Museums, galleries and small workshops want a machine that draws portraits in front of visitors and, between shows, hands over or loads small goods. It works among people without a fence, so it must feel contact and stop, and offer nothing that a sleeve can snag on. We need a six-axis collaborative robot arm with a pen holder. It draws ten hours a day; full payload at full reach is occasional. Two people carry it in and bolt it to an existing stand. Staff must be able to free a joint by hand without power, and to change drive electronics with the arm in place.

We are a medium-sized robot maker with machining, welding, painting, electronics and assembly. Suppliers offer castings, forgings, extrusions, sheet metal, plastics, rubber, drives and standard parts.

| Need | Target or limit |
|---|---|
| Payload and reach | 10 kg at 1,300 mm from the shoulder axis |
| Speed | base and shoulder 100°/s, elbow 150°/s, wrist 200°/s |
| Travel | shoulder ±100° from upright, elbow ±140°, others ±300° |
| Repeatability | ±0.1 mm |
| Mass with plate and pen holder | 45 kg at most |
| Supply, from our cabinet | 48 V DC; 390 W average; 16 A continuous, 28 A for 2 s |
| Protection | IP54, indoors |
| Safety | ISO 10218-1; either of two control channels alone stops a joint |
| Tool face | ISO 9409-1-50-4-M6 |
| Tool supply | 24 V, 2.5 A in all, two eight-pin M8 sockets |
| Pen | Ø10 fibre-tip, upright; its holder stays 40 mm off the paper |
| Stand | top 350 mm square; four M8 threads at (±40, ±135) mm |
| Volume | 600 a year |
| Works cost | €9,000 |

# The design

**What full reach asks of each joint**

The payload alone puts 10 × 9.81 × 1.30 = 128 N m on the shoulder, J2. With the arm's own weight I estimate 250 N m there and 101 N m at the elbow, J3. At the wrist the payload sits 121 mm from the bend axis: 12 N m. With only a pen, J2 holds about 250 − 128 = 122 N m.

The links are 620 mm from shoulder to elbow, 559 mm to the wrist centre and 121 mm to the tool face: 1,300 mm.

**Where the motors, cables and axes go**

| Choice | Taken | Loses, and why |
|---|---|---|
| Drives | motor, gear, brake and electronics in each joint | motors in the base: belts through five moving joints leave no clear bore for cables |
| Reducer | strain wave | planetary: 3 arcmin of backlash is 1.1 mm at 1,300 mm |
| Contact sensing | torque sensor at each output | motor current: gear friction lies between motor and contact |
| Cables | inside hollow joints | outside: they snag and limit turning |
| Wrist | three axes that meet in a point | offset axes: turning the tool also shifts the wrist |
| Link joints | V-clamp, two screws | bolt circle: its screws must be reached inside a closed link |

The upper arm stands 190 mm beside the base axis and the forearm's roll axis 34.5 mm beside it. The elbow's Ø104 barrel therefore passes the Ø100 tube with about 53 mm between them, and the tube's Ø136 collar with about 35 mm. The forearm swings out by 138 mm to hold J5's housing beside the J6 line. In a tight fold, with the forearm rolled toward the upper arm, J5's housing would hit J2's; with the wrist bent right back, the pen can hit the forearm. The controller must bar those poses.

**Three cartridge sizes, not two**

Each joint is a cartridge that slides into a cast housing. Two sizes would save tooling, but a large one at J3 would add 2.05 kg of bought parts, and the medium one's bought parts weigh 1.24 kg more than the small one's. At J4, J5 and J6 that adds 1.24 × 9.81 × (0.65 + 1.18 + 1.18) = 37 N m at the shoulder. J2 would then hold 287 N m, above the 281 N m mean torque its gear allows. I use three sizes.

| | J1, J2 | J3 | J4 to J6 |
|---|---|---|---|
| Gear | size 32, 120:1 | size 25, 100:1 | size 17, 100:1 |
| Largest held load, N m | 250 | 101 | about 15 |
| Gear life rating / joint's peak, N m | 178 / 346 | 87 / 163 | 31 / 54 |
| Motor | 800 W | 500 W | 170 W |
| Brake at the joint, N m | 3 × 120 = 360 | 150 | 50 |
| Speed at the motor | 120°/s: 2,400 rpm | 180°/s: 3,000 rpm | 225°/s: 3,750 rpm |

Lifting full load at top speed takes 250 × 2.09 = 524 W at J2 and 101 × 3.14 = 317 W at J3, before gear losses. A crossed roller bearing takes the tilting moment, so the sensor's four spokes mainly feel torque.

**Holding one link to the next**

Two clamp halves ride up a 20° cone on the sensor and draw it against the neighbouring link. I estimate 66 kN at the large joint. At friction 0.15 and 56.5 mm radius, where the collars begin, that holds 66,000 × 0.15 × 0.0565 = 560 N m, against a peak of 346. The medium and small clamps, at 40 and 23 kN, hold about 260 and 115 N m against 163 and 54. A pin clocks each joint. Snap-on bands hide the clamps.

**An upper arm that is stiff rather than strong**

A long cored casting would need a pattern of its own for what is a plain pipe. I weld a 427 mm tube, Ø100 × 4, into two turned rings. Even 250 N m stresses it to only 250,000 × 50 / 1.39 million = 9 MPa, so stiffness decides: at Ø80 × 4 the section's second moment halves. Faces, pilots and holes are milled after welding, which removes distortion. Split collars cover the screws.

**What 600 a year and €9,000 allow**

Die-casting tools for eight different hollow castings would weigh heavily on 600 of each, and milling from solid wastes most of the metal. Cored sand castings give closed, curved links and leave only seats, faces and holes to machine. Aluminium keeps the arm light enough for two people.

| Pieces | Material | Process and what it asks |
|---|---|---|
| Base, six housings, forearm | A356 | sand cast, milled, painted; 4 to 6 mm general walls, open ends for cores |
| Upper tube; end rings | 6063-T6; 6061-T6 | sawn; turned, then milled after welding |
| Caps, tabs, collars, seam bands | PC-ABS | moulded; draft, even walls |
| Clamp halves, torque sensors | 7075-T6 | turned, then slit or milled; high strength |
| Front plates, carriers, encoder housings | 6061-T6 | turned; gear pilot and bearing seat in one chucking |
| Motor shafts | C45 steel | turned, hardened, ground |
| Cable tubes | stainless 304 | drawn tube, faced and ground |
| Flange body, tool flange, pen adapter | 6061-T6 | turned, drilled |
| Pen bracket; pen clamp | 6061-T6; acetal | milled |
| Mounting plate | 6061-T6 | laser cut, drilled |
| Gaskets, grease seals; film | foam, NBR; PET | die cut |
| Keypad; light ring | silicone; PC | moulded |
| Circuit boards | FR4 | etched, reflowed |

Cap tabs are separate mouldings. One tab tool serves all 24 places, and the cap moulds need no side actions for screw holes.

Gears, bearings, motors, brakes, encoders, shaft seals, connectors and screws are bought.

**Wires that turn with the joints**

A tube that turns with each output carries the harness and drives the joint's absolute encoder. The large one has a 15 mm bore. Loose wires twist over at least 200 mm; a wire 2 mm off the axis then stretches by (2π × 2 / 200)² / 2 = 0.2% in a full turn. Six sections link the base's plug and the six drive boards in a chain. A 20-bit ring resolves 2π × 1,300 / 2²⁰ = 0.008 mm at the tool.

Every drive board has two processors, each with its own encoder and torque signals, and either can stop the joint. A tool board in the flange makes 24 V.

**A pen that leaves the drawing in view**

The bracket sets the pen at 45° to the flange axis, so the wrist leans away from the upright pen. The bracket's underside lies 5 mm below its bend and the tip 59 mm below: 54 mm of clearance.

**Assembly and service**

1. Build and test each cartridge with its harness section, slide it into its housing and add the drive board.
2. Clamp J1 on the base, connect it through the open foot, and bolt the base to its plate.
3. Build upward, closing each clamp and plugging in each section.
4. Fit the flange, seam bands, gaskets and caps, calibrate, and mount the pen.

Four screws free a cap. Under it are the drive board and the brake's hand lever. Support the arm first: J2 or J3, once freed, lets it fall.

**Check against the brief**

| Target | Verdict |
|---|---|
| 10 kg at 1,300 mm | reach met; J2 and J3 exceed their gears' life ratings at full load but stay below peak; life to be worked out and tested |
| Speed | 120, 180 and 225°/s by gearing; to be tested at full load |
| Travel | met: shoulder about ±120° before the plate, elbow ±160°, others ±360°, apart from the barred poses |
| ±0.1 mm | to be tested |
| 45 kg | met: 36.4 kg by estimate |
| 48 V, 390 W average | voltage met; average to be tested; the controller must plan moves within the cabinet's current |
| IP54 | to be tested; the clamped link faces, the tube's ends, the cap screws and the foot have no gasket, and need seals first |
| Safety | two stopping channels provided; ISO 10218-1 not yet assessed |
| Feels contact and stops | torque sensors provided; forces and stopping distances to be worked out, also for a hand in the elbow's 35 mm gap |
| Nothing to snag on | missed at the tool: pen, bracket and plugs in the tool sockets stand out, and need a smooth cover |
| Tool face | met: four M6 on Ø50, Ø63 spigot, Ø31.5 recess, Ø6 pin hole |
| Tool supply | designed for 3 A in all, 1.5 A a socket; to be tested |
| Pen clearance 40 mm | met: 54 mm |
| Stand | met: plate 310 mm square, matching holes |
| Hand release, electronics in place | met, with a cap off |
| 600 a year | processes chosen for it; capacity to be tested |
| €9,000 | not costed, and quotes are needed before release; sand castings, plain tube, shared cartridges and one tab tool serve it |

Gear life stays open. Drawing keeps J2 at about 122 N m or less, under its 178 N m rating, but at 250 N m life falls to (178 / 250)³ = 36%. We must ask the buyer how often full loads come, and work out the life in ten-hour days. If it is too short, J2 and J3 need larger gears, which would add weight to every show. A braked stop puts an estimated 340 N m through J2's gear, close to the joint's 346 N m peak, and must be tested early. A slightly strong brake would exceed that, so its greatest torque must be agreed with the supplier. There are no hard stops: travel depends on the monitored software limits. Without power a freed joint can overtwist its wires; stops against that aren't in the model yet.

design.py (build123d, millimetres) builds the pieces and their assembly, and ends with product, the parts list, where each made piece names the folder of its shop programs. Part 1 of 3:

FILE: design.py
"""Six-axis collaborative arm, 10 kg at 1,300 mm, on its mounting plate and with a pen holder.

Each joint is a cartridge of one of three sizes in a cast housing. A joint's pieces share one frame:
z runs from the moving seam toward the cap, x toward the housing's branch.
"""

import math
from collections import defaultdict
from dataclasses import dataclass
from functools import cache

from build123d import *


class Sizes:
    """A named set of sizes."""

    def __init__(self, **sizes):
        self.__dict__.update(sizes)


# ---------------------------------------------------------------- axes
SHOULDER_HEIGHT = 152.5
UPPER_ARM = 620
FOREARM = 559
WRIST = 121
ELBOW_OFFSET = 34.5  # J4 beside J1
TUBE_OFFSET = 190  # upper tube beside J1
WRIST_OFFSET = 138  # forearm's far end beside J4
J1_SEAM = 57  # above the foot
J2_SEAM = J3_SEAM = 97  # from J1
J4_SEAM = 90  # from J3
J5_SEAM = 72  # from J6
J6_SEAM = 62  # from J5
POSE = (134, 11.5, -111.5, 21, -36, -29)
RANGES = (360, 360, 160, 360, 360, 360)
SPEEDS = (120, 120, 180, 225, 225, 225)
PAYLOAD_KG = 10

# ---------------------------------------------------------------- fits and screws
LEAD_IN = 0.5
EDGE_BREAK = 0.4  # on cut edges that a hand meets
PLAY = 0.02  # a side, off each pilot
SLIP = 0.08  # a side, off pilots in milled castings
BEARING_PRESS = 0.005  # a side: k5 on the ground seats, M6 in the front plate. The front bearings, pressed on both rings, have C3 clearance
GEAR_PLAY = 0.008  # a side, off the pilots that centre cup and ring gear on the output bearing
GEAR_PRESS = 0.012  # a side, on the pilots that centre the wave generator in the ring gear: within 0.02, plus the bearing's run-out
STATOR_BOND = Sizes(gap=0.05, share=1 / 3)  # this share of a stator's stack is bonded with epoxy, the rest is shrunk in
SEAL_PRESS, SEAL_LIP = 0.1, 0.25  # a side, a shaft seal in its bore and on its journal
SEAM_GAP = 0.8  # a seam band clears the next link
# the V-clamp that draws a link onto a joint's sensor; flank: degrees; room: for the halves to close; split: each end stands so far back;
# grip: its groove is so much narrower than the two collars
V_CLAMP = Sizes(flank=20, room=0.5, split=1.5, edge=0.2, grip=0.04)
SENSOR_PILOT = 2.5
PIN_D, PIN_LENGTH = 3, 8  # clocking pins
DOWEL = Sizes(d=5, length=12, play=0.03)  # clocks an end ring on its housing
STATOR_PIN = Sizes(d=2, length=5, reach=1.5, angle=200, press=0.02)  # clocks a stator, and locks it both ways
TUBE_KEY = Sizes(width=2, length=5, reach=1.5, angle=67.5)  # in the sensor's hub and a notch of the cable tube
PITCH = {2: 0.4, 3: 0.5, 4: 0.7, 5: 0.8, 6: 1, 8: 1.25}
HEAD_D = {2: 3.8, 3: 5.5, 4: 7, 5: 8.5, 6: 10, 8: 13}
CLEAR_D = {2: 2.4, 3: 3.4, 4: 4.5, 5: 5.5, 6: 6.6, 8: 9}
COUNTERBORE_D = {3: 6.2, 4: 7.8, 5: 9.5, 6: 11, 8: 15}
TAPPING = Sizes(d=2.2, head_d=4.2, head=1.8, pilot=1.7)
FLAT_HEAD = 2.24  # ISO 10642 head, in thread diameters

# ---------------------------------------------------------------- barrels and caps
# rows: (z, radius). The cap parts from the housing in a plane through z = split, tipped by slant.
LARGE_SKIN = Sizes(rows=((20, 77), (70, 79), (125, 78), (165, 73.5), (200, 59), (230, 36)), length=220, split=143, slant=21, wall=5, tabs=(72, 125), screw=12)
MEDIUM_SKIN = Sizes(rows=((17, 61.5), (60, 66), (100, 65), (140, 61), (170, 49.5), (196, 29)), length=187, split=126, slant=30, wall=4.5, tabs=(85, 140), screw=12)
SMALL_SKIN = Sizes(rows=((14, 48), (50, 52), (85, 51.8), (125, 49), (150, 41.5), (172, 28)), length=163, split=96, slant=22, wall=4, tabs=(78, 127), screw=10)
ROLL_SKIN = Sizes(rows=((14, 48), (50, 52), (85, 51.8), (125, 49), (150, 42), (175, 27)), length=166, split=122, slant=30, wall=4, tabs=(97, 160), screw=10)
END_TILT = 12
CAP_WALL = 2.6
CAP_EDGE_R = 2
CROWN_STEP, CROWN_BEVEL = 1.1, 2.5  # the band round a cap's end and its tongue lie this much lower, behind a bevel this wide
CROWN_BAND, TONGUE_WIDTH, TONGUE_ROOT, TONGUE_FLARE = 0.17, 0.26, 0.62, 0.3  # shares of the barrel's radius
GASKET, GASKET_FREE, GASKET_WIDTH = 1, 1.5, 3.2  # closed-cell foam, squeezed by a third
TAB = Sizes(width=9, depth=4.4, drop=12, tenon=8, screw=7.5, sink=0.3, draft=1, pad=11, lead_in=1.5)  # a cap's tabs and their pads
CAP_RIB = Sizes(thick=0.9, foot=3, grip=2.4, draft=0.5, play=0.1)  # two hold each tab; at about half the wall they leave no sink marks
LIP = 3  # seat of the seam band
BAND = Sizes(wall=2, play=0.2, split=0.1, draft=0.6)
BAND_KEY = Sizes(width=1.6, depth=1)  # a slot in each side of the lip, and a rib in each half of the band, keep it from sliding and turning
BAND_GATE = Sizes(angle=70, width=4, thick=1.4, sink=0.6, lap=0.6, d=1.3, vestige=0.5)  # a pin gate on a pad inside the band, sunk deeper than its vestige
HOOK = Sizes(thick=1.1, root=3, length=9.5, barb=0.4, ramp=1.5, play=0.1)  # each half of a seam band snaps into the other
BAND_LAP = Sizes(thick=1, tip=0.7, ramp=0.5, length=2, height=2, play=0.05)  # a tab behind the other half's wall holds each notch down on its barb

# ---------------------------------------------------------------- cartridges
HUB_FACE, SPOKE_RELIEF = 8, 0.5
PILOT, PLATE, CARRIER_FLANGE, SEAL, OUTPUT_SEAL = 2, 5, 4, 4, 3.5
WAVE_SEAT, WAVE_WEB, SHAFT_FLAT, SHAFT_GAP, LINER = 3, 4, 0.5, 0.5, 0.25
GREASE_SEAL = Sizes(free=1, fitted=0.8, lap=1.5, ledge=1)  # a membrane over the sensor's windows, clamped at both rims
BRAKE_GRIP, BRAKE_HUB_GAP, SPRING, SPRING_FREE = 10, 1, 1, 2.5
BRAKE_FLOAT = 1.5  # the shaft's flats run on so far past the brake disc's hub
RELEASE = Sizes(width=6, level=2.5, thick=2, grip=6)  # a brake's hand lever
STANDOFF, STANDOFF_STUD, STANDOFF_R = 6, 5, 22
ENCODER_R, ENCODER, READER_R, READ_HEAD, READ_GAP = 17, 3.5, 25.5, 1, 0.5
SET_SCREW = Sizes(thread=2, length=4, angles=(0, 120))
# the encoder housing: skirt, wall and ledge on the motor carrier; r, bore_r and top: its head; boss: under the drive board
HOOD = Sizes(skirt=7.5, play=0.05, wall=3, ledge=1.5, r=30.5, bore_r=26, top=3, boss=2.5, boss_r=3, slot=10, lip=1, screws=(90, 180, 300))
HEAT_PAD = Sizes(x=-19.8, length=11, width=32, free=3)  # under the bridge
LEAD_NOTCH = 6


def cartridge(**given):
    """A cartridge's sizes, with the levels that follow from them."""
    s = Sizes(**given)
    s.nose_bore_r, s.clamp_r, s.clamp_top = s.bearing_bore_r, s.bearing_r + 0.5, s.band - LIP - 0.5
    s.sensor_end = s.band + PILOT
    s.bearing_end = s.band + 1 + s.bearing
    s.shoulder = s.bearing_end + s.gear_flange
    s.shoulder_end = s.shoulder + 2 * s.case_screw[0] + 2
    s.cup_end = s.sensor_end + s.cup
    s.tube_seal = s.cup_end - WAVE_SEAT - WAVE_WEB - 3.5 - SEAL
    s.gear_end = s.cup_end + PILOT + 1
    s.plate_end = s.gear_end + PLATE
    s.front_seat = s.gear_end - PILOT + SEAL + 1.5
    s.boss_end = s.front_seat + s.front[3]
    s.stack_start = s.boss_end + 1 + s.winding
    s.stack_end = s.stack_start + s.stack
    s.floor = s.stack_end + s.winding + 2
    s.carrier_end = s.floor + s.rear[3] + SPRING + 1.5
    s.brake_end = s.carrier_end + s.brake
    s.shaft_end = s.brake_end + 1 + ENCODER
    s.reader = s.brake_end + STANDOFF
    s.joint_ring = s.reader + BOARD + READ_HEAD + READ_GAP
    s.ceiling = s.joint_ring + ENCODER + 0.9
    s.board = s.ceiling + HOOD.top + HOOD.boss
    s.tube_r, s.tube_start, s.tube_end = s.steady[1] / 2, HUB_FACE + 1.5, s.board - 1
    s.shaft_bore_r, s.hood_r = s.tube_r + SHAFT_GAP, s.carrier_r + HOOD.wall
    s.journal_r, s.tail_r = s.front[1] / 2 + 2.5, s.rear[1] / 2 - 0.5
    return s


# boards and their plugs: (x, y, turn)
BOARD = 1.6
FILM, FILM_HOLE = 0.5, 3  # insulates the boards that are screwed onto metal faces
AMPLIFIER_TOP = HUB_FACE - FILM - BOARD
DRIVE_BOARD = Sizes(r=40, flat=31, bore_r=8.5, screw_r=22, plugs={
    "tube": (0, 32, 0), "branch": (0, -32, 0), "motor": (-33.5, -1.25, 90), "brake": (-17, -31, 0),
    "encoder": (18.3, 25.8, 0), "sensor": (27, 12, 90), "keys": (27, -10.5, 90), "tool": (16, -29, 0)})
AMPLIFIER = Sizes(r=22.5, bore_r=8.5, screw_r=13, pads_r=19.5, plug=(0, 17, 0))
TOOL_BOARD = Sizes(r=32, bore_r=8, screw_r=28.5, plugs={
    "harness": (0, 21.5, 0), "light": (0, -26, 0), "socket 1": (13, 0, 90), "socket 2": (-13, 0, 90)})
KEY_BOARD = Sizes(r=24, screw_r=18, plug=(8, -9, 90))
POWER_PLUG_HEIGHT, SIGNAL_PLUG_HEIGHT = 12, 5.5
LEAD_ANGLES = {"motor": 145, "brake": 210, "encoder": 30}
HARNESS_D, TOOL_LEAD_D, SENSOR_LEAD_D, GAUGE_LEAD_D = 5, 3.5, 2, 0.8
SENSOR_LEAD_Y, SENSOR_SLACK, GAUGE_LEAD_OUT = 3.6, 5, 3
GAUGE = Sizes(width=5, length=2, thick=0.2)
CLIP = Sizes(reach=4, width=9, length=6, mouth=3.5)
KEY_LOOP = Sizes(x=35, y=(-8, -21), depth=55)  # slack in the keypad's lead, beside J6's cartridge: the cap lifts 120 with it plugged in
GROMMET, GROMMET_RIM = 3, 0.8  # over its board

# screws: (thread, length, count, circle's radius); bearings of motor and cable tube: (number, bore, outside, width)
# rated: the gear's torque for its full life at 2,000 rpm. With 10 kg at full reach J2 holds 250 N m and J3 101: more than that,
# but less than the mean torque that their gears allow, 281 and 140. Their brakes hold over 1.4 times the load, and stop it within the peak.
# Sensor and link meet at nose_end, each with a collar from neck_r to sensor_r. The clamp's two screws of grade 12.9, at 9, 5.5 and 3.2 kN, press
# them together with 66, 40 and 23 kN. That holds 560, 260 and 115 N m by friction, and stays shut under tilting moments to 1,900, 900 and 390 N m.
# shrink: a side, stator in carrier; it grips to 120 C and more.
LARGE = cartridge(
    name="Large", gear=32, ratio=120, rated=178, peak=346, watts=800, lead=4.5, brake_nm=3, seam_r=75, band=20, lip_r=74.7, shrink=0.05,
    sensor_r=59.5, neck_r=56.5, groove=4, nose_end=8, collar=3.2, rim_r=42.5, hub_r=27, spoke=20, slit=5, corner=3, spigot_r=12,
    bearing_bore_r=45, race_r=57.5, bearing_r=70, bearing=17, cup_r=41, cup=42, cup_boss=4, teeth=14, gear_r=55, gear_flange=8,
    stator_r=42.5, rotor_r=28, rotor_bore_r=14, stack=36, winding=6, carrier_r=46, brake_r=38, brake=19,
    front=(6806, 30, 42, 7), rear=(6805, 25, 37, 7), steady=(6703, 17, 23, 4),
    clamp_screw=(5, 20, 2, 65.2), rim_screw=(5, 16, 12, 51), hub_screw=(8, 16, 8, 20), case_screw=(5, 30, 12, 64), motor_screw=(4, 16, 6, 50.5),
    grams=dict(inner=500, outer=600, ring_gear=930, cup=190, wave=330, stator=880, rotor=335, brake=470, disc=60, seal=20))
MEDIUM = cartridge(
    name="Medium", gear=25, ratio=100, rated=87, peak=163, watts=500, lead=4, brake_nm=1.5, seam_r=59, band=17, lip_r=59.2, shrink=0.045,
    sensor_r=46.2, neck_r=44, groove=3.5, nose_end=7, collar=2.5, rim_r=32, hub_r=20.5, spoke=16, slit=4, corner=3, spigot_r=9.5,
    bearing_bore_r=34.5, race_r=44.5, bearing_r=55, bearing=14, cup_r=32, cup=34, cup_boss=3, teeth=11, gear_r=45, gear_flange=7,
    stator_r=34.5, rotor_r=23, rotor_bore_r=11.5, stack=26, winding=5, carrier_r=38, brake_r=32, brake=14,
    front=(6805, 25, 37, 7), rear=(6804, 20, 32, 7), steady=(6702, 15, 21, 4),
    clamp_screw=(4, 16, 2, 51), rim_screw=(4, 12, 8, 39.5), hub_screw=(6, 12, 8, 15), case_screw=(4, 25, 8, 50), motor_screw=(3, 16, 6, 41.5),
    grams=dict(inner=260, outer=330, ring_gear=520, cup=100, wave=160, stator=440, rotor=165, brake=240, disc=35, seal=12))
SMALL = cartridge(
    name="Small", gear=17, ratio=100, rated=31, peak=54, watts=170, lead=3, brake_nm=0.5, seam_r=46.5, band=14, lip_r=45.7, shrink=0.04,
    sensor_r=35, neck_r=33, groove=3, nose_end=5.5, collar=1.8, rim_r=23.5, hub_r=15.5, spoke=11, slit=3, corner=1.8, spigot_r=7.5,
    bearing_bore_r=25.5, race_r=33.5, bearing_r=42, bearing=11, cup_r=22, cup=27, cup_boss=3, teeth=8, gear_r=34, gear_flange=6,
    stator_r=25, rotor_r=16.5, rotor_bore_r=9.5, stack=14, winding=4, carrier_r=27.5, brake_r=25, brake=14,
    front=(6804, 20, 32, 7), rear=(6803, 17, 26, 5), steady=(6701, 12, 18, 4),
    clamp_screw=(3, 12, 2, 39), rim_screw=(3, 12, 8, 29), hub_screw=(4, 10, 8, 11), case_screw=(3, 20, 8, 38), motor_screw=(3, 16, 4, 31),
    grams=dict(inner=120, outer=160, ring_gear=300, cup=45, wave=55, stator=130, rotor=45, brake=145, disc=18, seal=7))
CARTRIDGES = (LARGE, MEDIUM, SMALL)

# ---------------------------------------------------------------- upper tube, its end rings and collars
TUBE_R, TUBE_WALL = 50, 4
TUBE_PILOT_R, TUBE_PILOT, TUBE_BORE_R, TUBE_FLOOR = 46, 4, 42, 3
# face: from the joint's axis; band, height, top_r: the collar; flange, sleeve and screws: the ring under it
# wall, root_r, bevel: the sleeve's. A TIG weld all round fills the bevel, under a fillet of 4 at the lower ring and 3 at the upper
LOWER_END = Sizes(name="Lower", face=110, r=77, band=11, height=34, top_r=56.5, flange=8, sleeve=26, wall=6, root_r=1.5, bevel=2.5, screw=(6, 20, 12, 63))
UPPER_END = Sizes(name="Upper", face=77, r=68, band=9, height=23, top_r=57.5, flange=6, sleeve=16, wall=3, root_r=0, bevel=1, screw=(5, 16, 12, 58))
TUBE_PLAY = 0.25
COLLAR_WALL, COLLAR_GAP, COLLAR_SCREW, COLLAR_EDGE_R = 2.5, 0.4, 5, 4
COLLAR_INSIDE_R = COLLAR_EDGE_R - COLLAR_WALL

# ---------------------------------------------------------------- forearm: (y, z, lean, radius)
FOREARM_END = 471
FOREARM_ROWS = ((0, J4_SEAM, 0, SMALL.seam_r), (0, 125, 0, 43), (0, 170, 3, 36), (5, 210, 12, 32), (19, 250, 26, 30), (45, 290, 37, 29),
                (77, 330, 39, 28), (107, 370, 33, 27), (129, 410, 21, 27.5), (137, 443, 6, 30), (WRIST_OFFSET, FOREARM_END, 0, 33))
FOREARM_WALL, FOREARM_FACE = 5, 8
SPIGOT_R, SPIGOT_BORE_R, SPIGOT, SPIGOT_PIN_R = 25, 17, 26, 29  # J5's housing in the forearm: pinned, bonded and sealed with epoxy, and screwed
SPIGOT_SCREWS, SPIGOT_SCREW_LEVEL = 6, 9  # flush and white, from outside so that a straight driver reaches them

# ---------------------------------------------------------------- housings
# level: the branch's axis; face: thickness behind its end; rows: (x, lowest z, highest z, half width, fullness)
SADDLE_BEVEL, SADDLE_CORNER = 20, 0.36  # degrees; share of the branch's half width
J1 = Sizes(name="J1", size=LARGE, skin=LARGE_SKIN, cap="Large", level=SHOULDER_HEIGHT - J1_SEAM, nose=LARGE, tube=None, face=10,
           rows=((36, 23, 170, 75, 3.0), (68, 22, 171, 76, 2.3), (J2_SEAM, 20.5, 170.5, LARGE.seam_r, 2)))
J2 = Sizes(name="J2", size=LARGE, skin=LARGE_SKIN, cap="Large", level=TUBE_OFFSET - J2_SEAM, nose=None, tube=LOWER_END, face=12,
           rows=((38, 23, 168, 75, 3.8), (75, 21, 171, 78, 2.5), (LOWER_END.face, 16, 170, LOWER_END.r, 2)))
J3 = Sizes(name="J3", size=MEDIUM, skin=MEDIUM_SKIN, cap="Medium", level=TUBE_OFFSET - J3_SEAM, nose=None, tube=UPPER_END, face=10,
           rows=((17, 21, 166, 68, 3.8), (47, 22, 166, 70, 2.7), (UPPER_END.face, 25, 161, UPPER_END.r, 2)))
J4 = Sizes(name="J4", size=SMALL, skin=ROLL_SKIN, cap="Short", level=J4_SEAM, nose=MEDIUM, tube=None, face=6.5,
           rows=((16, 24, 142, 53.5, 3.0), (40, 28, 146, 57, 2.3), (J3_SEAM - ELBOW_OFFSET, 31, 149, MEDIUM.seam_r, 2)))
J5 = Sizes(name="J5", size=SMALL, skin=SMALL_SKIN, cap="Small", level=WRIST_OFFSET - J5_SEAM, nose=None, tube=None, face=7,
           rows=((24, 16, 118, 50.5, 3.4), (52, 15, 116, 48.5, 2.4), (72, 20, 110, 43, 2), (FOREARM - FOREARM_END, 33, 99, FOREARM_ROWS[-1][3], 2)))
J6 = Sizes(name="J6", size=SMALL, skin=SMALL_SKIN, cap="Keypad", level=J6_SEAM, nose=SMALL, tube=None, face=6,
           rows=((19, 17, 115, 52.5, 3.2), (46, 16, 112, 50.5, 2.3), (J5_SEAM, 15.5, 108.5, SMALL.seam_r, 2)))
JOINTS = (J1, J2, J3, J4, J5, J6)

# ---------------------------------------------------------------- base and mounting plate
FOOT, FOOT_WIDTH, FOOT_BOLTS, FOOT_EAR_R, FOOT_BLEND_R, FOOT_SINK = 13, 164, 145, 14, 25, 5
FOOT_PINS, FOOT_PIN, FOOT_PIN_DEPTH, FOOT_SLOT = 152, 5, 7, 1
BASE_WALL, BASE_DRAFT, BASE_ROOF, BASE_SEAT_R = 6, 1.5, J1_SEAM - 10, 63
# under the roof the harness runs along y at x, through its plug and a P-clip; ear: their screws lie so much further out
BASE_WIRING = Sizes(x=42, drop=4.5, plug=8, plug_size=(21, 24), plug_ear=14, clip=-16, clip_width=9, clip_ear=8, sheet=1.5)
EARTH = Sizes(r=51, angle=150, thread=4, length=8, lug=16, sheet=0.8, wire=3)
INLET = Sizes(width=44, reach=82, top=52, level=32, thread=20, pitch=1.5, seat=27, edge_r=1)  # the arm cable's socket
MOUNT, MOUNT_WIDTH, MOUNT_CORNER_R, MOUNT_HOLES, MOUNT_TURN = 12, 310, 3, (135, 40), 45

# ---------------------------------------------------------------- flange
LIGHT_RING, NECK_R = 7, 43
LIGHT_STRIP = Sizes(r=40, length=250, width=5, thick=1.6, level=-3.6, groove=5.2, hole=4, angle=180)  # round the neck, behind the ring
FLANGE_R, FLANGE_BODY, FLANGE_LID = 44.5, 45, 6
FLANGE_BORE_R, FLANGE_LEDGE, LID_SCREW_R, LID_PILOT, LID_PILOT_WALL, LID_PIN = 33, 15.5, 39, 6, 4, 2.5
O_RING, O_RING_CHAMFER = 1, 1.4  # the tool flange crushes it into the body's mouth
TOOL_FACE = Sizes(pilot_r=31.5, recess_r=15.75, recess=6, circle_r=25, pin=6)  # ISO 9409-1-50-4-M6
SOCKET = Sizes(level=33, flat=40, length=20, thread=10, pitch=0.75)  # eight-pin M8 sockets
ZERO_MARK = Sizes(d=2.5, depth=3, level=47.3, angle=0)  # a small hole in the tool flange's rim, under a socket
KEY_D, KEY_CIRCLE_R, KEY_WEB = 9, 15, 4.5
KEY_INSIDE = Sizes(r=6, skin=0.6, plunger_r=2, switch=2.3, bead=0.6)

# ---------------------------------------------------------------- pen holder
ADAPTER = 11
BRACKET = Sizes(width=24, thick=10, drop=29, bend=45, leg=40, lap=24)
CLAMP = Sizes(pen=67, end=81, height=16, slit=3, slit_length=36, bore=10.3, screws=(-11, 9))
PEN = Sizes(d=10, above=84, grip=10, below=59, cone=22)


# ================================================================ features that many pieces share
@dataclass
class Drilled:
    """A hole into the face at a place, against that place's z.

    depth: to the drill's point; seat: its counterbore; cone: its countersunk head; sink: how deep the head sits; edge: the break at its mouth.
    """

    at: Location
    d: float
    depth: float
    tap: float = 0
    tap_depth: float = 0
    pitch: float = 0
    seat: float = 0
    sink: float = 0
    cone: float = 0
    reamed: bool = False
    edge: float = 0


def drill_point(d):
    return d / 2 / math.tan(math.radians(59))


def tapped(places, thread, length, pitch=None):
    pitch = pitch or PITCH[thread]
    d = thread - pitch
    return [Drilled(at, d, round(length + 1.7 * pitch + drill_point(d), 1), thread, length, pitch) for at in places]


def clear(places, thread, through, sunk=False, edge=0):
    d = CLEAR_D[thread]
    return [Drilled(at, d, through + 0.5 * d, seat=COUNTERBORE_D[thread] if sunk else 0, sink=(thread + 0.4) * sunk, edge=edge) for at in places]


def countersunk(places, thread, through, sink=0.3):
    return [Drilled(at, thread + 0.2, through + thread, sink=sink, cone=FLAT_HEAD * thread) for at in places]


def reamed(places, d, length):
    return [Drilled(at, d, round(length + 1 + drill_point(d), 1), tap_depth=length, reamed=True) for at in places]


def circle_of(count, r, z, facing=1, start=0):
    """Places on a bolt circle, facing along +z or -z."""
    return [Rot(0, 0, start + 360 * k / count) * Pos(r, 0, z) * Rot(0 if facing > 0 else 180, 0, 0) for k in range(count)]


def radial(angle, r, z):
    """A place on a round face, facing outward."""
    return Rot(0, 0, angle) * Pos(r, 0, z) * Rot(0, 90, 0)


def girdle(count, r, z):
    return [radial(360 * (k + 0.5) / count, r, z) for k in range(count)]


def broken(corners):
    """The points of an outline of (r, z) corners; a third number chamfers its corner."""
    points = []
    for k, (r, z, *size) in enumerate(corners):
        for other in (corners[k - 1], corners[(k + 1) % len(corners)]) if size else ():
            share = size[0] / math.dist((r, z), other[:2])
            points.append((r + (other[0] - r) * share, z + (other[1] - z) * share))
        if not size:
            points.append((r, z))
    return points


def section(corners, plane=Plane.XZ):
    with BuildSketch(plane) as sketch:
        with BuildLine():
            Polyline(broken(corners), close=True)
        make_face()
    return sketch.sketch


def ring(inner, outer, start, end):
    return section([(inner, start), (outer, start), (outer, end), (inner, end)])


def break_rim(face, r):
    """Chamfers the round rim of a cut face, whose plane looks out of the piece."""
    notch = [(r - 2 * EDGE_BREAK, EDGE_BREAK), (r + EDGE_BREAK, -2 * EDGE_BREAK), (r + 4 * EDGE_BREAK, EDGE_BREAK)]
    revolve(section(notch, Plane(face.origin, face.x_dir, -face.y_dir)), Axis(face.origin, face.z_dir), mode=Mode.SUBTRACT)


@cache
def cutter(d, depth, tap, tap_depth, seat, sink, cone, edge):
    """What the tools of one hole take away."""
    steps = [(seat, sink)] * bool(seat) + [(tap, tap_depth)] * bool(tap) + [(d, depth - drill_point(d))]
    level = 1.5 * bool(seat or cone)
    corners = [(0, level)]
    if cone:
        corners.append((cone / 2 + sink + level, level))
        level = (d - cone) / 2 - sink
    elif edge:
        corners.append((steps[0][0] / 2 + edge + level, level))
        level = -edge
    for across, down in steps:
        corners += [(across / 2, level), (across / 2, -down)]
        level = -down
    with BuildPart() as tool:
        revolve(section([*corners, (0, -depth)]), Axis.Z)
    return tool.part


def drill(holes):
    add([h.at * cutter(h.d, h.depth, h.tap, h.tap_depth, h.seat, h.sink, h.cone, h.edge) for h in holes], mode=Mode.SUBTRACT)


def every(holes):
    return [hole for group in holes.values() for hole in group]


def slope(degrees):
    return math.tan(math.radians(degrees))


# ================================================================ the skin
@cache
def meridian(skin, inset=0):
    """A barrel's outline as (radius, z), inset from the skin."""
    line = Edge.make_spline([Vector(r, z) for z, r in skin.rows])
    if not inset:
        return line
    return Edge.make_spline([line @ (k / 10) + (line % (k / 10)).rotate(Axis.Z, 90) * inset for k in range(11)])


def radius_at(skin, z, inset=0):
    line, low, high = meridian(skin, inset), 0, 1
    for _ in range(22):
        middle = (low + high) / 2
        low, high = (middle, high) if (line @ middle).Y < z else (low, middle)
    return (line @ low).X


@cache
def barrel(skin, inset=0):
    line = meridian(skin, inset)
    with BuildPart() as body:
        with BuildSketch(Plane.XZ.rotated((0, 0, 180))):
            with BuildLine():
                add(line)
                Polyline(line @ 1, (0, (line @ 1).Y), (0, (line @ 0).Y), line @ 0)
            make_face()
        revolve(axis=Axis.Z)
    return body.part


def split_plane(skin):
    return Plane((0, 0, skin.split)).rotated((0, -skin.slant, 0))


def end_plane(skin):
    return Plane((0, 0, skin.length)).rotated((0, -END_TILT, 0))


def branch_plane(joint):
    return Plane((joint.rows[-1][0], 0, joint.level), x_dir=(0, 0, 1), z_dir=(1, 0, 0))


def oval(x, low, high, half_width, fullness):
    """A section across a branch: fullness 2 is an ellipse, 4 nearly a rounded square."""
    points = []
    for k in range(24):
        c, s = math.cos(math.radians(15 * k)), math.sin(math.radians(15 * k))
        r = (abs(c) ** fullness + abs(s) ** fullness) ** (-1 / fullness)
        points.append(Vector(x, half_width * r * s, (low + high) / 2 - (high - low) / 2 * r * c))
    return Face(Wire([Edge.make_spline(points, periodic=True, parameters=list(range(25)))]))


@cache
def housing_skin(joint):
    """Barrel and branch; the branch sits on the barrel like a saddle, with a bevelled ledge."""
    x, low, high, half_width, fullness = joint.rows[0]
    flank = math.sqrt(radius_at(joint.skin, joint.level) ** 2 - x ** 2)
    ledge = (high - low) / 2 * (1 - (flank / half_width) ** fullness) ** (1 / fullness) - 3
    grown, far = flank * slope(SADDLE_BEVEL), 200
    with BuildPart() as body:
        loft([oval(x - 3, *joint.rows[0][1:]), *[oval(*row) for row in joint.rows[1:]]])
        with BuildSketch(Plane.XZ) as saddle:
            half, middle = ledge + grown * slope(22.5), (low + high) / 2
            Polygon((x - grown, middle + half), (x - grown, middle - half), (x - grown + far, middle - half - far), (x - grown + far, middle + half + far), align=None)
            fillet(saddle.vertices().group_by(Axis.X)[0], SADDLE_CORNER * half_width + grown)
        add(extrude(saddle.sketch, half_width + 8, both=True, taper=SADDLE_BEVEL, mode=Mode.PRIVATE), mode=Mode.INTERSECT)
        add(barrel(joint.skin))
    return body.part


@cache
def tabs(skin):
    """For each of a cap's tabs: its angle, the level of the seam there, and the radius of its seat in the housing."""
    found = []
    for angle in (side * a for side in (1, -1) for a in skin.tabs):
        z = skin.split
        for _ in range(3):
            z = skin.split + slope(skin.slant) * radius_at(skin, z) * math.cos(math.radians(angle))
        found.append((angle, round(z, 1), round(radius_at(skin, z + 3, skin.wall) - 0.8, 1)))
    return found


def branch_bore_r(joint):
    return joint.nose.nose_bore_r if joint.nose else TUBE_BORE_R if joint.tube else SPIGOT_BORE_R


@cache
def housing_room(joint, stock=0):
    """The cast inside of a housing, behind the shoulder that carries the cartridge, with stock on the tabs' pads."""
    s, skin = joint.size, joint.skin
    wall = skin.wall + (not joint.nose and not joint.tube)
    rows = [(x, low + wall, high - wall, half - wall, n) for x, low, high, half, n in joint.rows]
    back, seat_r = rows[-1][0] - joint.face, s.bearing_r + skin.wall + 2
    with BuildPart() as branch:
        loft([oval(*row) for row in rows])
        split(bisect_by=Plane.YZ.offset(rows[0][0] + wall / 2), keep=Keep.TOP)
        split(bisect_by=Plane.YZ.offset(back), keep=Keep.BOTTOM)
        split(bisect_by=split_plane(skin).offset(-GASKET - wall - 1), keep=Keep.BOTTOM)
        if back - seat_r < 8:
            split(bisect_by=Plane.XY.offset(s.shoulder_end + 1), keep=Keep.TOP)
        else:
            revolve(ring(0, seat_r, 0, s.shoulder_end + 1), Axis.Z, mode=Mode.SUBTRACT)
        split(bisect_by=Plane.XZ, keep=Keep.TOP)
        mirror(about=Plane.XZ)
    with BuildPart() as room:
        add(barrel(skin, skin.wall))
        split(bisect_by=Plane.XY.offset(s.shoulder_end), keep=Keep.TOP)
        fillet(room.edges().sort_by(Axis.Z)[0], 3)
        add(branch.part)
        for angle, z, r in tabs(skin):
            low, out = z - TAB.drop - 3, r + skin.wall + 6
            pad = [(r - stock, low + stock * 6 / (out - r)), (out, low - 6), (out, z + 8), (r - stock, z + 8)]
            extrude(section(pad, Plane.XZ.rotated((0, 0, angle))), TAB.pad / 2, both=True, mode=Mode.SUBTRACT)
    return room.part


# ================================================================ noses: where a link takes a joint's torque sensor
def nose_profile(s, grooved=True):
    """A neck with a collar for the clamp."""
    foot = [(s.neck_r, 0), (s.neck_r, s.groove), (s.sensor_r, s.groove)] if grooved else [(s.sensor_r, 0)]
    return [(s.nose_bore_r, 0), *foot, (s.sensor_r, s.nose_end), (s.nose_bore_r, s.nose_end, LEAD_IN)]


def pin_place(s, facing):
    count, r = s.rim_screw[2:]
    return circle_of(1, r, s.nose_end, facing, 180 / count)


def nose_holes(s, at=Location()):
    return {"pin": reamed([at * p for p in pin_place(s, 1)], PIN_D, PIN_LENGTH / 2)}


def on_cone(s, r, sunk=0):
    """A point on the cone behind a sensor's collar, or sunk into it."""
    return r, s.nose_end + s.collar + (s.sensor_r - r) * slope(V_CLAMP.flank) - sunk


def clamp_groove(s):
    bore_r, root_r = s.neck_r + V_CLAMP.room, s.sensor_r + V_CLAMP.room
    return [on_cone(s, bore_r, V_CLAMP.grip), on_cone(s, root_r, V_CLAMP.grip), (root_r, s.groove), (bore_r, s.groove)]


def clamp_profile(s):
    bore_r, low = s.neck_r + V_CLAMP.room, V_CLAMP.room
    return [(bore_r, low), (s.clamp_r, low, LEAD_IN), (s.clamp_r, s.clamp_top, LEAD_IN), (bore_r, s.clamp_top)]


def clamp_half_holes(s):
    thread, length, _, r = s.clamp_screw
    level, seat = (V_CLAMP.room + s.clamp_top) / 2, length - 2 * thread - V_CLAMP.split
    return {"head": clear([Pos(r, seat, level) * Rot(-90, 0, 0)], thread, seat),
            "thread": tapped([Pos(-r, V_CLAMP.split, level) * Rot(90, 0, 0)], thread, 2 * thread + 2)}


def clamp_pocket(s):
    return 2 * s.clamp_screw[0]


@cache
def make_clamp_half(s):
    """Two of these ride up the sensor's cone as their screws close them, and so draw the link onto the sensor's face."""
    holes = clamp_half_holes(s)
    with BuildPart() as half:
        revolve(section(clamp_profile(s) + clamp_groove(s)), Axis.Z)
        split(bisect_by=Plane.ZX.offset(V_CLAMP.split), keep=Keep.TOP)
        with BuildSketch(Plane(holes["head"][0].at)):
            SlotCenterPoint((5, 0), (0, 0), clamp_pocket(s))
        extrude(amount=s.clamp_r, mode=Mode.SUBTRACT)
        drill(every(holes))
    return half.part


# ================================================================ castings
def dowel_place(end, facing):
    return circle_of(1, end.screw[3], 0, facing, 90)


def housing_holes(joint):
    s, skin, end = joint.size, joint.skin, branch_plane(joint).location
    thread, _, count, r = s.case_screw
    holes = {"case": tapped(circle_of(count, r, s.shoulder, -1, 180 / count), thread, s.shoulder_end - s.shoulder + 2), "cap": []}
    for angle, z, seat_r in tabs(skin):
        outside = round(radius_at(skin, z - TAB.screw), 1)
        holes["cap"] += countersunk([radial(angle, outside, z - TAB.screw)], TAPPING.d, outside - seat_r, TAB.sink)
    if joint.nose:
        holes |= nose_holes(joint.nose, end)
    elif joint.tube:
        thread, length, count, r = joint.tube.screw
        holes["tube"] = tapped([end * p for p in circle_of(count, r, 0, 1, 180 / count)], thread, length - joint.tube.flange + 2)
        holes["pin"] = reamed([end * p for p in dowel_place(joint.tube, 1)], DOWEL.d, DOWEL.length / 2)
    else:
        holes["spigot"] = tapped([end * p for p in girdle(SPIGOT_SCREWS, SPIGOT_R, SPIGOT_SCREW_LEVEL)], 4, SPIGOT_R - SPIGOT_BORE_R + 2)
        holes["pin"] = reamed([end * Pos(SPIGOT_PIN_R, 0)], PIN_D, PIN_LENGTH / 2)
    return holes


@cache
def make_housing(joint):
    s, end = joint.size, branch_plane(joint)
    across = Plane(end.origin, end.x_dir, -end.y_dir)
    axis = Axis(end.origin, end.z_dir)
    with BuildPart() as housing:
        add(housing_skin(joint))
        split(bisect_by=split_plane(joint.skin).offset(-GASKET), keep=Keep.BOTTOM)
        add(housing_room(joint), mode=Mode.SUBTRACT)
        # lip for the seam band, bore and shoulder for the cartridge
        revolve(ring(0, s.lip_r, s.band - LIP, s.band), Axis.Z)
        add([half * band_key(s) for half in circle_of(2, 0, 0)], mode=Mode.SUBTRACT)
        revolve(section([(0, s.band - LIP), (s.bearing_r + LEAD_IN, s.band - LIP), (s.bearing_r, s.band - LIP + LEAD_IN), (s.bearing_r, s.shoulder),
                         (s.gear_r + 0.5, s.shoulder), (s.gear_r + 0.5, s.shoulder_end + 0.5), (0, s.shoulder_end + 0.5)]), Axis.Z, mode=Mode.SUBTRACT)
        # the branch's end
        revolve(section([(0, -joint.face - 1), (branch_bore_r(joint), -joint.face - 1), (branch_bore_r(joint), 0), (0, 0)], across), axis, mode=Mode.SUBTRACT)
        if joint.nose:
            revolve(section(nose_profile(joint.nose), across), axis)
        elif joint.tube:
            revolve(section([(0, -TUBE_PILOT - 1), (TUBE_PILOT_R, -TUBE_PILOT - 1), (TUBE_PILOT_R, -LEAD_IN), (TUBE_PILOT_R + LEAD_IN, 0), (0, 0)], across),
                    axis, mode=Mode.SUBTRACT)
        else:
            revolve(section([(SPIGOT_BORE_R, 0), (SPIGOT_R - SLIP, 0), (SPIGOT_R - SLIP, SPIGOT, LEAD_IN), (SPIGOT_BORE_R, SPIGOT)], across), axis)
        if joint.nose or joint.tube:
            break_rim(end, joint.rows[-1][3])
        drill(every(housing_holes(joint)))
    return housing.part


FOREARM_NOSE = Plane((0, 0, J4_SEAM), x_dir=(0, 1, 0), z_dir=(0, 0, -1))
FOREARM_MOUTH = Plane((0, WRIST_OFFSET, FOREARM_END), x_dir=(0, 1, 0), z_dir=(0, 0, 1))


def forearm_loft(rows):
    with BuildPart() as body:
        for y, z, lean, r in rows:
            with BuildSketch(Plane((0, y, z)).rotated((-lean, 0, 0))):
                Circle(r)
        loft()
    return body.part


@cache
def forearm_skin():
    return forearm_loft(FOREARM_ROWS)


@cache
def forearm_room(stock=0):
    """It narrows at both ends, to the nose's bore, which may have stock, and to the spigot's seat."""
    inner = [(y, z, lean, r - FOREARM_WALL) for y, z, lean, r in FOREARM_ROWS[:-2]]
    mouth = [(y, z, lean, SPIGOT_R - less) for (y, z, lean, _), less in zip(FOREARM_ROWS[-2:], (2, 3))]
    with BuildPart() as room:
        add(forearm_loft(inner + mouth))
        split(bisect_by=Plane.XY.offset(J4_SEAM + FOREARM_FACE), keep=Keep.TOP)
        revolve(ring(0, SMALL.nose_bore_r - stock, J4_SEAM, J4_SEAM + FOREARM_FACE + 1), Axis.Z)
    return room.part


def forearm_holes():
    outside = FOREARM_ROWS[-1][3] - 1.2
    places = [FOREARM_MOUTH.location * p for p in girdle(SPIGOT_SCREWS, outside, -SPIGOT_SCREW_LEVEL)]
    return nose_holes(SMALL, FOREARM_NOSE.location) | {
        "spigot": countersunk(places, 4, outside - SPIGOT_R, 0.8),
        "spigot pin": reamed([FOREARM_MOUTH.location * Pos(SPIGOT_PIN_R, 0)], PIN_D + DOWEL.play, PIN_LENGTH / 2 + 0.5)}


@cache
def make_forearm():
    mouth = Plane.XZ.shift_origin((0, 0, FOREARM_END)).offset(-WRIST_OFFSET)
    with BuildPart() as forearm:
        add(forearm_skin())
        add(forearm_room(), mode=Mode.SUBTRACT)
        revolve(section([(r, J4_SEAM - z, *c) for r, z, *c in nose_profile(SMALL)]), Axis.Z)
        revolve(section([(0, -SPIGOT - 1), (SPIGOT_R, -SPIGOT - 1), (SPIGOT_R, -LEAD_IN), (SPIGOT_R + LEAD_IN, 0), (0, 0)], mouth),
                Axis(mouth.origin, (0, 0, 1)), mode=Mode.SUBTRACT)
        break_rim(FOREARM_NOSE, SMALL.seam_r)
        drill(every(forearm_holes()))
    return forearm.part


def foot_bolts(z):
    return [Pos(x * FOOT_BOLTS / 2, y * FOOT_BOLTS / 2, z) for x, y in ((1, 1), (-1, 1), (-1, -1), (1, -1))]


@cache
def foot_outline():
    with BuildSketch() as outline:
        Rectangle(FOOT_WIDTH, FOOT_BOLTS)
        Rectangle(FOOT_BOLTS, FOOT_WIDTH)
        with Locations(foot_bolts(0)):
            Circle(FOOT_EAR_R)
        fillet([v for v in outline.vertices() if math.isclose(max(abs(v.X), abs(v.Y)), FOOT_WIDTH / 2)], FOOT_BLEND_R)
    return outline.sketch


@cache
def base_skin():
    drum_r = LARGE.seam_r + (J1_SEAM - FOOT - 5) * slope(BASE_DRAFT)
    with BuildPart() as pad:
        with BuildSketch(Plane.XY.offset(FOOT - 3)):
            with Locations((0, INLET.reach - 11)):
                RectangleRounded(INLET.width, 20, 4)
        extrude(amount=INLET.top - FOOT + 3, taper=BASE_DRAFT)
        fillet(pad.edges().group_by(Axis.Z)[-1], INLET.edge_r)
    with BuildPart() as body:
        extrude(foot_outline(), FOOT, taper=BASE_DRAFT)
        fillet(body.edges().group_by(Axis.Z)[-1], 2)
        with BuildSketch(Plane.XZ):
            with BuildLine():
                Polyline((drum_r, FOOT + 5), (LARGE.seam_r, J1_SEAM), (0, J1_SEAM), (0, FOOT), (drum_r + 3.4, FOOT))
                RadiusArc((drum_r + 3.4, FOOT), (drum_r, FOOT + 5), 6)
            make_face()
        revolve(axis=Axis.Z)
        add(pad.part)
    return body.part


def base_room_profile(stock=0):
    """A ring of the roof is faced, for the wiring's screws."""
    r, bore_r, cast = LARGE.seam_r - BASE_WALL, LARGE.nose_bore_r - stock, BASE_ROOF - 2
    roof = [(bore_r, cast)] if stock else [(BASE_SEAT_R, cast), (BASE_SEAT_R, BASE_ROOF), (bore_r, BASE_ROOF)]
    return [(0, 0), (r + 2, 0), (r, cast, 4), *roof, (bore_r, J1_SEAM), (0, J1_SEAM)]


def under_roof(x, y):
    return Pos(x, y, BASE_ROOF) * Rot(180, 0, 0)


def base_holes():
    inlet = Drilled(radial(90, INLET.reach, INLET.level), INLET.thread - INLET.pitch, 27, INLET.thread, 18, INLET.pitch, INLET.seat, 3.5)
    w = BASE_WIRING
    return nose_holes(LARGE, Pos(0, 0, J1_SEAM)) | {
        "wiring": tapped([under_roof(w.x + w.plug_ear, w.plug), under_roof(w.x + w.clip_ear, w.clip)], 3, 5.5),
        "earth": tapped(circle_of(1, EARTH.r, BASE_ROOF, -1, EARTH.angle), EARTH.thread, EARTH.length + 0.5),
        "foot": [Drilled(at, CLEAR_D[8], FOOT + 4, seat=COUNTERBORE_D[8], sink=FOOT_SINK, edge=EDGE_BREAK) for at in foot_bolts(FOOT)],
        "foot pin": reamed(circle_of(1, FOOT_PINS / 2, 0, -1), FOOT_PIN, FOOT_PIN_DEPTH), "inlet": [inlet]}


@cache
def make_base():
    with BuildPart() as base:
        add(base_skin())
        chamfer(base.edges().group_by(Axis.Z)[0], EDGE_BREAK)
        break_rim(Plane.XY.offset(J1_SEAM), LARGE.seam_r)
        revolve(section(base_room_profile()), Axis.Z, mode=Mode.SUBTRACT)
        revolve(section([(r, J1_SEAM + z, *c) for r, z, *c in nose_profile(LARGE)]), Axis.Z)
        with BuildSketch():
            with Locations((-FOOT_PINS / 2, 0)):
                SlotCenterToCenter(FOOT_SLOT, FOOT_PIN)
        extrude(amount=FOOT_PIN_DEPTH, mode=Mode.SUBTRACT)
        drill(every(base_holes()))
    return base.part


def mount_holes():
    far, near = MOUNT_HOLES
    stand = [Rot(0, 0, 90 * k) * Pos(far, side * near, MOUNT) for k in range(4) for side in (-1, 1)]
    turn = Rot(0, 0, -MOUNT_TURN)
    return {"stand": clear(stand, 8, MOUNT, edge=EDGE_BREAK), "foot": tapped([turn * at for at in foot_bolts(MOUNT)], 8, MOUNT + 3),
            "pin": reamed([turn * at for at in circle_of(2, FOOT_PINS / 2, MOUNT)], FOOT_PIN, 6)}


@cache
def mount_outline():
    with BuildSketch() as outline:
        RectangleRounded(MOUNT_WIDTH, MOUNT_WIDTH, MOUNT_CORNER_R)
    return outline.sketch


@cache
def make_mounting_plate():
    with BuildPart() as plate:
        extrude(mount_outline(), MOUNT)
        chamfer(plate.faces().filter_by(Plane.XY).edges(), EDGE_BREAK)
        drill(every(mount_holes()))
    return plate.part


# ================================================================ caps, gaskets, seam bands
def crown_bevel(face, outline):
    """The sloped strip that crosses a barrel's face along the outline of band and tongue."""
    rails = ([], [])
    for share in ((0.3 + k / 72) % 1 for k in range(72)):
        point = outline @ share
        normal = face.normal_at(point)
        across = normal.cross(outline % share)
        up = normal * CROWN_STEP - across * math.copysign(CROWN_BEVEL, across.Z)
        for rail, side in zip(rails, (-1.2, 1.2)):
            rail.append(point - normal * CROWN_STEP / 2 + up * side)
    return Face.make_surface_from_curves(*[Edge.make_spline(rail, periodic=True, parameters=list(range(73))) for rail in rails])


@cache
def cap_skin(skin, inset=0):
    """The cap's outside: a lower band runs round its end, and down the far side as a tongue. Inset, it is the inside, which follows it."""
    r, lag = max(radius for _, radius in skin.rows), 0.4 * inset
    crown = end_plane(skin).offset(-CROWN_BAND * r - lag)
    tip = skin.split - r * slope(skin.slant) + 0.2 * r - lag
    root = skin.length - CROWN_BAND * r - 0.6 * r * slope(END_TILT) - lag
    half, wide, flare = TONGUE_WIDTH * r / 2, TONGUE_ROOT * r / 2, TONGUE_FLARE * r
    with BuildPart() as core:
        add(barrel(skin, inset + CROWN_STEP))
        split(bisect_by=end_plane(skin).offset(-inset), keep=Keep.BOTTOM)
        fillet(core.faces().sort_by(Axis.Z)[-1].edges(), max(CAP_EDGE_R - inset, 1))
    with BuildPart() as stepped:
        add(barrel(skin, inset))
        split(bisect_by=crown, keep=Keep.BOTTOM)
        with BuildSketch(Plane.YZ) as tongue:
            side = [(half, tip), (wide, root - flare / 2), (wide + flare, root + flare / 2), (wide + flare, root + 2 * flare)]
            Polygon(*side, *[(-y, z) for y, z in reversed(side)], align=None)
            fillet(tongue.vertices().group_by(Axis.Y)[1], flare)
            fillet(tongue.vertices().group_by(Axis.Y)[0], 0.9 * half)
        extrude(amount=-2 * r, mode=Mode.SUBTRACT)
    face = stepped.faces().filter_by(GeomType.REVOLUTION)[0]
    outline = Wire([edge for edge in face.edges() if edge.center().Z > tip - 1])
    with BuildPart() as sleeve:
        add(barrel(skin, inset))
        add(barrel(skin, inset + 1.35 * CROWN_STEP), mode=Mode.SUBTRACT)
    with BuildPart() as body:
        add(split(sleeve.part, crown_bevel(face, outline), Keep.BOTH, mode=Mode.PRIVATE).solids().sort_by(Axis.Z)[0])
        add(core.part)
        split(bisect_by=split_plane(skin), keep=Keep.TOP)
    return body.part


def key_places(z):
    return [Pos(0, 0, z), *circle_of(4, KEY_CIRCLE_R, z)]


def key_posts(z, facing=1):
    return circle_of(2, KEY_BOARD.screw_r, z, facing, 45)


@cache
def cap_fittings(skin, keys):
    """A pair of thin ribs for each tab, and the keypad's posts."""
    with BuildPart() as fittings:
        for angle, z, r in tabs(skin):
            with BuildSketch(Plane.XY.offset(z + CAP_RIB.foot).rotated((0, 0, angle))):
                with Locations([(r - CAP_RIB.grip, side * (TAB.width - CAP_RIB.thick) / 2) for side in (1, -1)]):
                    Rectangle(2 * skin.wall, CAP_RIB.thick, align=(Align.MIN, Align.CENTER))
            extrude(amount=skin.length - z, taper=-CAP_RIB.draft)
        add(barrel(skin, CAP_WALL - 0.6), mode=Mode.INTERSECT)
        if keys:
            with Locations([end_plane(skin).location * at for at in key_posts(-CAP_WALL - KEY_WEB)]):
                Cone(2.2, 3.1, KEY_WEB + 0.5, align=(Align.CENTER, Align.CENTER, Align.MIN))
    return fittings.part


def keypad_holes(skin):
    end = end_plane(skin).location
    return {"key": [Drilled(end * at, KEY_D + 0.4, CAP_WALL + 3.5) for at in key_places(0)],
            "post": [Drilled(end * at, TAPPING.pilot, KEY_WEB + 1.2) for at in key_posts(-CAP_WALL - KEY_WEB, -1)]}


@cache
def cap_shell(skin):
    with BuildPart() as shell:
        add(cap_skin(skin))
        add(cap_skin(skin, CAP_WALL), mode=Mode.SUBTRACT)
    return shell.part


@cache
def make_cap(skin, keys=False):
    with BuildPart() as cap:
        add(cap_shell(skin))
        add(cap_fittings(skin, keys))
        if keys:
            drill(every(keypad_holes(skin)))
    return cap.part


@cache
def make_cap_tab():
    """Solvent-welded between two of a cap's ribs, which lie in its rebates. The origin is where its screw enters; x points away from the cap."""
    shoulder, tip = -TAB.screw - CAP_RIB.foot, TAB.drop - TAB.screw
    with BuildPart() as tab:
        with BuildSketch(Plane.XY.offset(-TAB.depth)):
            with Locations((tip, 0)):
                Rectangle(tip - shoulder + TAB.tenon, TAB.width, align=(Align.MAX, Align.CENTER))
        extrude(amount=TAB.depth, taper=TAB.draft)
        extrude(section([(tip - TAB.lead_in, 0), (tip, -TAB.lead_in), (tip, 0)]), TAB.width, both=True, mode=Mode.SUBTRACT)
        with BuildSketch():
            with Locations([(shoulder, side * TAB.width / 2) for side in (1, -1)]):
                Rectangle(TAB.tenon + 1, 2 * (CAP_RIB.thick + CAP_RIB.play), align=(Align.MAX, Align.CENTER))
        extrude(amount=-CAP_RIB.grip - CAP_RIB.play, mode=Mode.SUBTRACT)
        Hole(TAPPING.pilot / 2)
    return tab.part


@cache
def gasket_outline(skin, inset, count=36):
    """Points round the cap's seam, in its own plane."""
    points, plane = [], split_plane(skin)
    for k in range(count):
        c, s, z = math.cos(math.tau * k / count), math.sin(math.tau * k / count), skin.split
        for _ in range(4):
            r = radius_at(skin, z) - inset
            z = skin.split + slope(skin.slant) * r * c
        points.append(tuple(plane.to_local_coords(Vector(r * c, r * s, z)))[:2])
    return points

@cache
def make_gasket(skin):
    with BuildPart() as gasket:
        with BuildSketch():
            for inset, mode in ((0.2, Mode.ADD), (0.2 + GASKET_WIDTH, Mode.SUBTRACT)):
                with BuildLine():
                    Spline(gasket_outline(skin, inset), periodic=True)
                make_face(mode=mode)
        extrude(amount=GASKET_FREE)
    return gasket.part


def band_profile(s, skin):
    outside, seat_r, top = skin.rows[0][1], s.lip_r + BAND.play, s.band - BAND.play
    return [(s.seam_r - BAND.wall + 0.4, SEAM_GAP), (s.seam_r, SEAM_GAP), (outside, top), (seat_r, top), (seat_r, top - LIP)]


def band_key(s, play=0):
    """The slot in the lip; with play, the rib that lies in it."""
    with BuildPart() as key:
        revolve(ring(0, s.lip_r + 2 * BAND.play, s.band - BAND_KEY.width + play, s.band - play), Axis.Z)
        split(bisect_by=Plane.ZX.offset(s.lip_r - BAND_KEY.depth + play), keep=Keep.TOP)
    return key.part


def along_band(s, skin, outline, past=0):
    """A strip up the inside of a band's cone, and so far past it; the outline's points are (out from the cone, round from the split)."""
    (low_r, low), *_, (high_r, high) = band_profile(s, skin)
    with BuildPart() as strip:
        for r, z in [(low_r, low), (high_r, high)] + [(high_r, high + past)] * bool(past):
            with BuildSketch(Plane.XY.offset(z)):
                Polygon([((r + out) * math.cos(arc / r), (r + out) * math.sin(arc / r)) for out, arc in outline], align=None)
        loft(ruled=True)
    return strip.part


def band_barb(s, skin, past=0):
    catch = HOOK.ramp - HOOK.length
    return along_band(s, skin, [(-HOOK.barb / 2, -HOOK.length), (HOOK.barb, catch - 0.4), (HOOK.barb, catch), (-HOOK.barb / 2, catch)], past)


def band_notch(s, skin):
    start, end, deep = -HOOK.length - HOOK.play, HOOK.ramp - HOOK.length + HOOK.play, HOOK.barb + HOOK.play
    return Rot(0, 0, 180) * along_band(s, skin, [(-deep, start), (deep, start), (deep, end), (-deep, end)], LIP)


def band_lap(s, rebate=False):
    """The tab on a half's notched end, or the rebate over its hook that takes the other half's tab."""
    seat_r, room = s.lip_r + BAND.play, BAND.play * rebate
    r, end = seat_r + BAND_LAP.play * rebate, BAND_LAP.length + room
    with BuildPart() as lap:
        with BuildSketch(Plane.XY.offset(s.band - BAND.play).rotated((0, 0, 0 if rebate else 180))):
            Polygon((r - 1, -1), (r + BAND_LAP.thick, -1), (r + BAND_LAP.thick, end - BAND_LAP.ramp), (r + BAND_LAP.tip, end), (r - 1, end), align=None)
        extrude(amount=-BAND_LAP.height - room, taper=BAND.draft)
        revolve(ring(0, seat_r, 0, s.band), Axis.Z, mode=Mode.SUBTRACT)
    return lap.part


def band_gate(s, skin):
    """The face that takes the gate; it stands as far inside the cone as the hook."""
    bore_r, rim = band_profile(s, skin)[0]
    with BuildSketch(Plane.XY.offset(rim + BAND_GATE.sink)) as face:
        with PolarLocations(bore_r + BAND_GATE.lap, 1, BAND_GATE.angle):
            Rectangle(HOOK.thick + BAND_GATE.lap, BAND_GATE.width, align=(Align.MAX, Align.CENTER))
    return face.sketch


def band_gate_pocket(s, skin):
    with BuildPart() as pocket:
        extrude(band_gate(s, skin), -BAND_GATE.sink, taper=-5)
    return pocket.part


@cache
def make_seam_band(s, skin):
    """Half of the cover over a clamp. It is split under the branch and across from it, to go on once the clamp is tight."""
    (low_r, low), *_, (high_r, high) = profile = band_profile(s, skin)
    tongue = [(low_r - HOOK.thick, low), (low_r, low), (high_r, high), (high_r - HOOK.thick, high)]
    free, root = (math.degrees(arc / low_r) for arc in (HOOK.length + 0.5, HOOK.root))
    ends = [(-1, 0), (BAND.split + s.band * slope(BAND.draft), 0), (BAND.split, s.band), (-1, s.band)]
    with BuildPart() as band:
        revolve(section(profile), Axis.Z, 180)
        extrude(section(ends, Plane.YZ), 2 * s.seam_r, both=True, mode=Mode.SUBTRACT)
        revolve(section(tongue, Plane.XZ.rotated((0, 0, -free))), Axis.Z, free + root)
        add([band_barb(s, skin), band_key(s, BAND.play), band_lap(s)])
        extrude(band_gate(s, skin), BAND_GATE.thick, taper=BAND.draft)
        add([band_notch(s, skin), band_lap(s, rebate=True), band_gate_pocket(s, skin)], mode=Mode.SUBTRACT)
        with Locations(band_gate(s, skin).center()):
            Cylinder(BAND_GATE.d / 2, BAND_GATE.vestige, align=(Align.CENTER, Align.CENTER, Align.MAX))
    return band.part


# ================================================================ upper tube
TUBE_LENGTH = UPPER_ARM - LOWER_END.face - UPPER_END.face - 2 * TUBE_FLOOR


@cache
def make_upper_tube():
    with BuildPart() as tube:
        revolve(ring(TUBE_R - TUBE_WALL, TUBE_R, 0, TUBE_LENGTH), Axis.Z)
    return tube.part


def end_ring_profile(end):
    r, seat_r, sleeve_r = end.r - COLLAR_WALL - 0.2, TUBE_R + TUBE_PLAY, TUBE_R + end.wall
    return [(TUBE_BORE_R, -TUBE_PILOT), (TUBE_PILOT_R - SLIP, -TUBE_PILOT, LEAD_IN), (TUBE_PILOT_R - SLIP, 0), (r, 0), (r, end.flange),
            (sleeve_r, end.flange), (sleeve_r, end.sleeve), (seat_r, end.sleeve, end.bevel), (seat_r, TUBE_FLOOR), (TUBE_BORE_R, TUBE_FLOOR)]


def collar_screw_angles(end):
    angle = math.degrees(COLLAR_SCREW / end.r)
    return [angle, 180 - angle]


def end_ring_holes(end):
    thread, _, count, r = end.screw
    collar = [radial(angle + half, end.r - COLLAR_WALL - 0.2, end.flange / 2 + 0.5) for half in (0, 180) for angle in collar_screw_angles(end)]
    return {"flange": clear(circle_of(count, r, 0, -1, 180 / count), thread, end.flange), "collar": tapped(collar, 2, 6.2),
            "pin": reamed(dowel_place(end, -1), DOWEL.d + DOWEL.play, end.flange + 1)}


@cache
def make_end_ring(end):
    with BuildPart() as end_ring:
        revolve(section(end_ring_profile(end)), Axis.Z)
        if end.root_r:
            fillet(end_ring.edges().sort_by_distance((-TUBE_R - end.wall, 0, end.flange))[0], end.root_r)
        drill(every(end_ring_holes(end)))
    return end_ring.part


def collar_profile(end):
    r, bore, w = end.r - 0.2, TUBE_R + 2 * TUBE_PLAY, COLLAR_WALL
    return [(end.r - w + 0.4, 0), (end.r, 0), (r, end.band), (end.top_r, end.height), (bore, end.height), (bore + 0.1, end.height - w),
            (end.top_r - 1, end.height - w), (r - w, end.band - 0.8)]


def collar_holes(end):
    return {"screw": countersunk([radial(angle, end.r, end.flange / 2 + 0.5 - COLLAR_GAP) for angle in collar_screw_angles(end)], 2, COLLAR_WALL, 0.2)}


@cache
def collar_wall(end):
    """Its two bends are rounded outside and inside."""
    profile = collar_profile(end)
    with BuildSketch(Plane.XZ) as wall:
        add(section(profile, Plane.XY))
        for corners, r in ((profile[2:4], COLLAR_EDGE_R), (profile[6:], COLLAR_INSIDE_R)):
            fillet([wall.vertices().sort_by_distance(corner)[0] for corner in corners], r)
    return wall.sketch


@cache
def collar_blank(end):
    """Half a collar; its ends lean for draft."""
    top = COLLAR_GAP + end.height * slope(0.6)
    with BuildPart() as half:
        revolve(collar_wall(end), Axis.Z, 180)
        extrude(section([(-1, 0), (COLLAR_GAP, 0), (top, end.height), (-1, end.height)], Plane.YZ), end.r + 1, both=True, mode=Mode.SUBTRACT)
    return half.part


@cache
def make_collar_half(end):
    with BuildPart() as half:
        add(collar_blank(end))
        drill(every(collar_holes(end)))
    return half.part


# ================================================================ made pieces of a cartridge
def sensor_profile(s):
    """One chucking gives the clamp's cone, the output bearing's pilot, the flexspline's and the cable tube's seat."""
    pilot_r, spigot_r, top = s.bearing_bore_r - GEAR_PLAY, s.spigot_r - GEAR_PLAY, s.sensor_end + s.cup_boss - 0.3
    link_r, low = s.nose_bore_r - PLAY, s.nose_end - SENSOR_PILOT
    return [(s.tube_r - 1, HUB_FACE, LEAD_IN), (s.rim_r, HUB_FACE), (s.rim_r, low), (link_r, low, LEAD_IN), (link_r, s.nose_end), (s.sensor_r, s.nose_end, V_CLAMP.edge),
            on_cone(s, s.sensor_r), on_cone(s, s.neck_r), (s.neck_r, s.band), (pilot_r, s.band), (pilot_r, s.sensor_end, 0.3), (spigot_r, s.sensor_end),
            (spigot_r, top, 0.3), (s.tube_r, top, 0.3), (s.tube_r, s.tube_start), (s.tube_r - 1, s.tube_start)]


def amplifier_screws(z, facing, start=22.5):
    return circle_of(2, AMPLIFIER.screw_r, z, facing, start)


def sensor_holes(s):
    return {"rim": clear(circle_of(*s.rim_screw[2:], s.nose_end, -1), s.rim_screw[0], s.band - s.nose_end, sunk=True),
            "hub": tapped(circle_of(*s.hub_screw[2:], HUB_FACE, -1), s.hub_screw[0], s.sensor_end - HUB_FACE + 2 * PITCH[s.hub_screw[0]]),
            "board": tapped(amplifier_screws(HUB_FACE, -1), 2, 5),
            "pin": reamed(pin_place(s, -1), PIN_D + DOWEL.play, PIN_LENGTH / 2 + 0.5)}


@cache
def sensor_windows(s):
    """Four windows leave four spokes."""
    with BuildSketch() as windows:
        Circle(s.rim_r - 0.5)
        Circle(s.hub_r, mode=Mode.SUBTRACT)
        Rectangle(2 * s.rim_r, s.spoke, mode=Mode.SUBTRACT)
        Rectangle(s.spoke, 2 * s.rim_r, mode=Mode.SUBTRACT)
        fillet(windows.vertices(), s.corner)
    return windows.sketch


def slit_span(s):
    return s.hub_r + 0.5, s.rim_r - 1


@cache
def key_slot(s):
    with BuildSketch() as slot:
        with PolarLocations(s.tube_r + 1, 1, TUBE_KEY.angle):
            SlotCenterToCenter(TUBE_KEY.length + 1, TUBE_KEY.width + PLAY)
    return slot.sketch


@cache
def make_torque_sensor(s):
    start, end = slit_span(s)
    with BuildPart() as sensor:
        revolve(section(sensor_profile(s)), Axis.Z)
        revolve(ring(s.hub_r, s.rim_r - 0.5, HUB_FACE, HUB_FACE + SPOKE_RELIEF), Axis.Z, mode=Mode.SUBTRACT)
        extrude(sensor_windows(s), s.sensor_end, dir=(0, 0, 1), mode=Mode.SUBTRACT)
        with BuildSketch():
            with PolarLocations((start + end) / 2, 4):
                SlotOverall(end - start, s.slit)
        extrude(amount=s.sensor_end, mode=Mode.SUBTRACT)
        extrude(key_slot(s), s.tube_start + TUBE_KEY.reach, dir=(0, 0, 1), mode=Mode.SUBTRACT)
        drill(every(sensor_holes(s)))
    return sensor.part
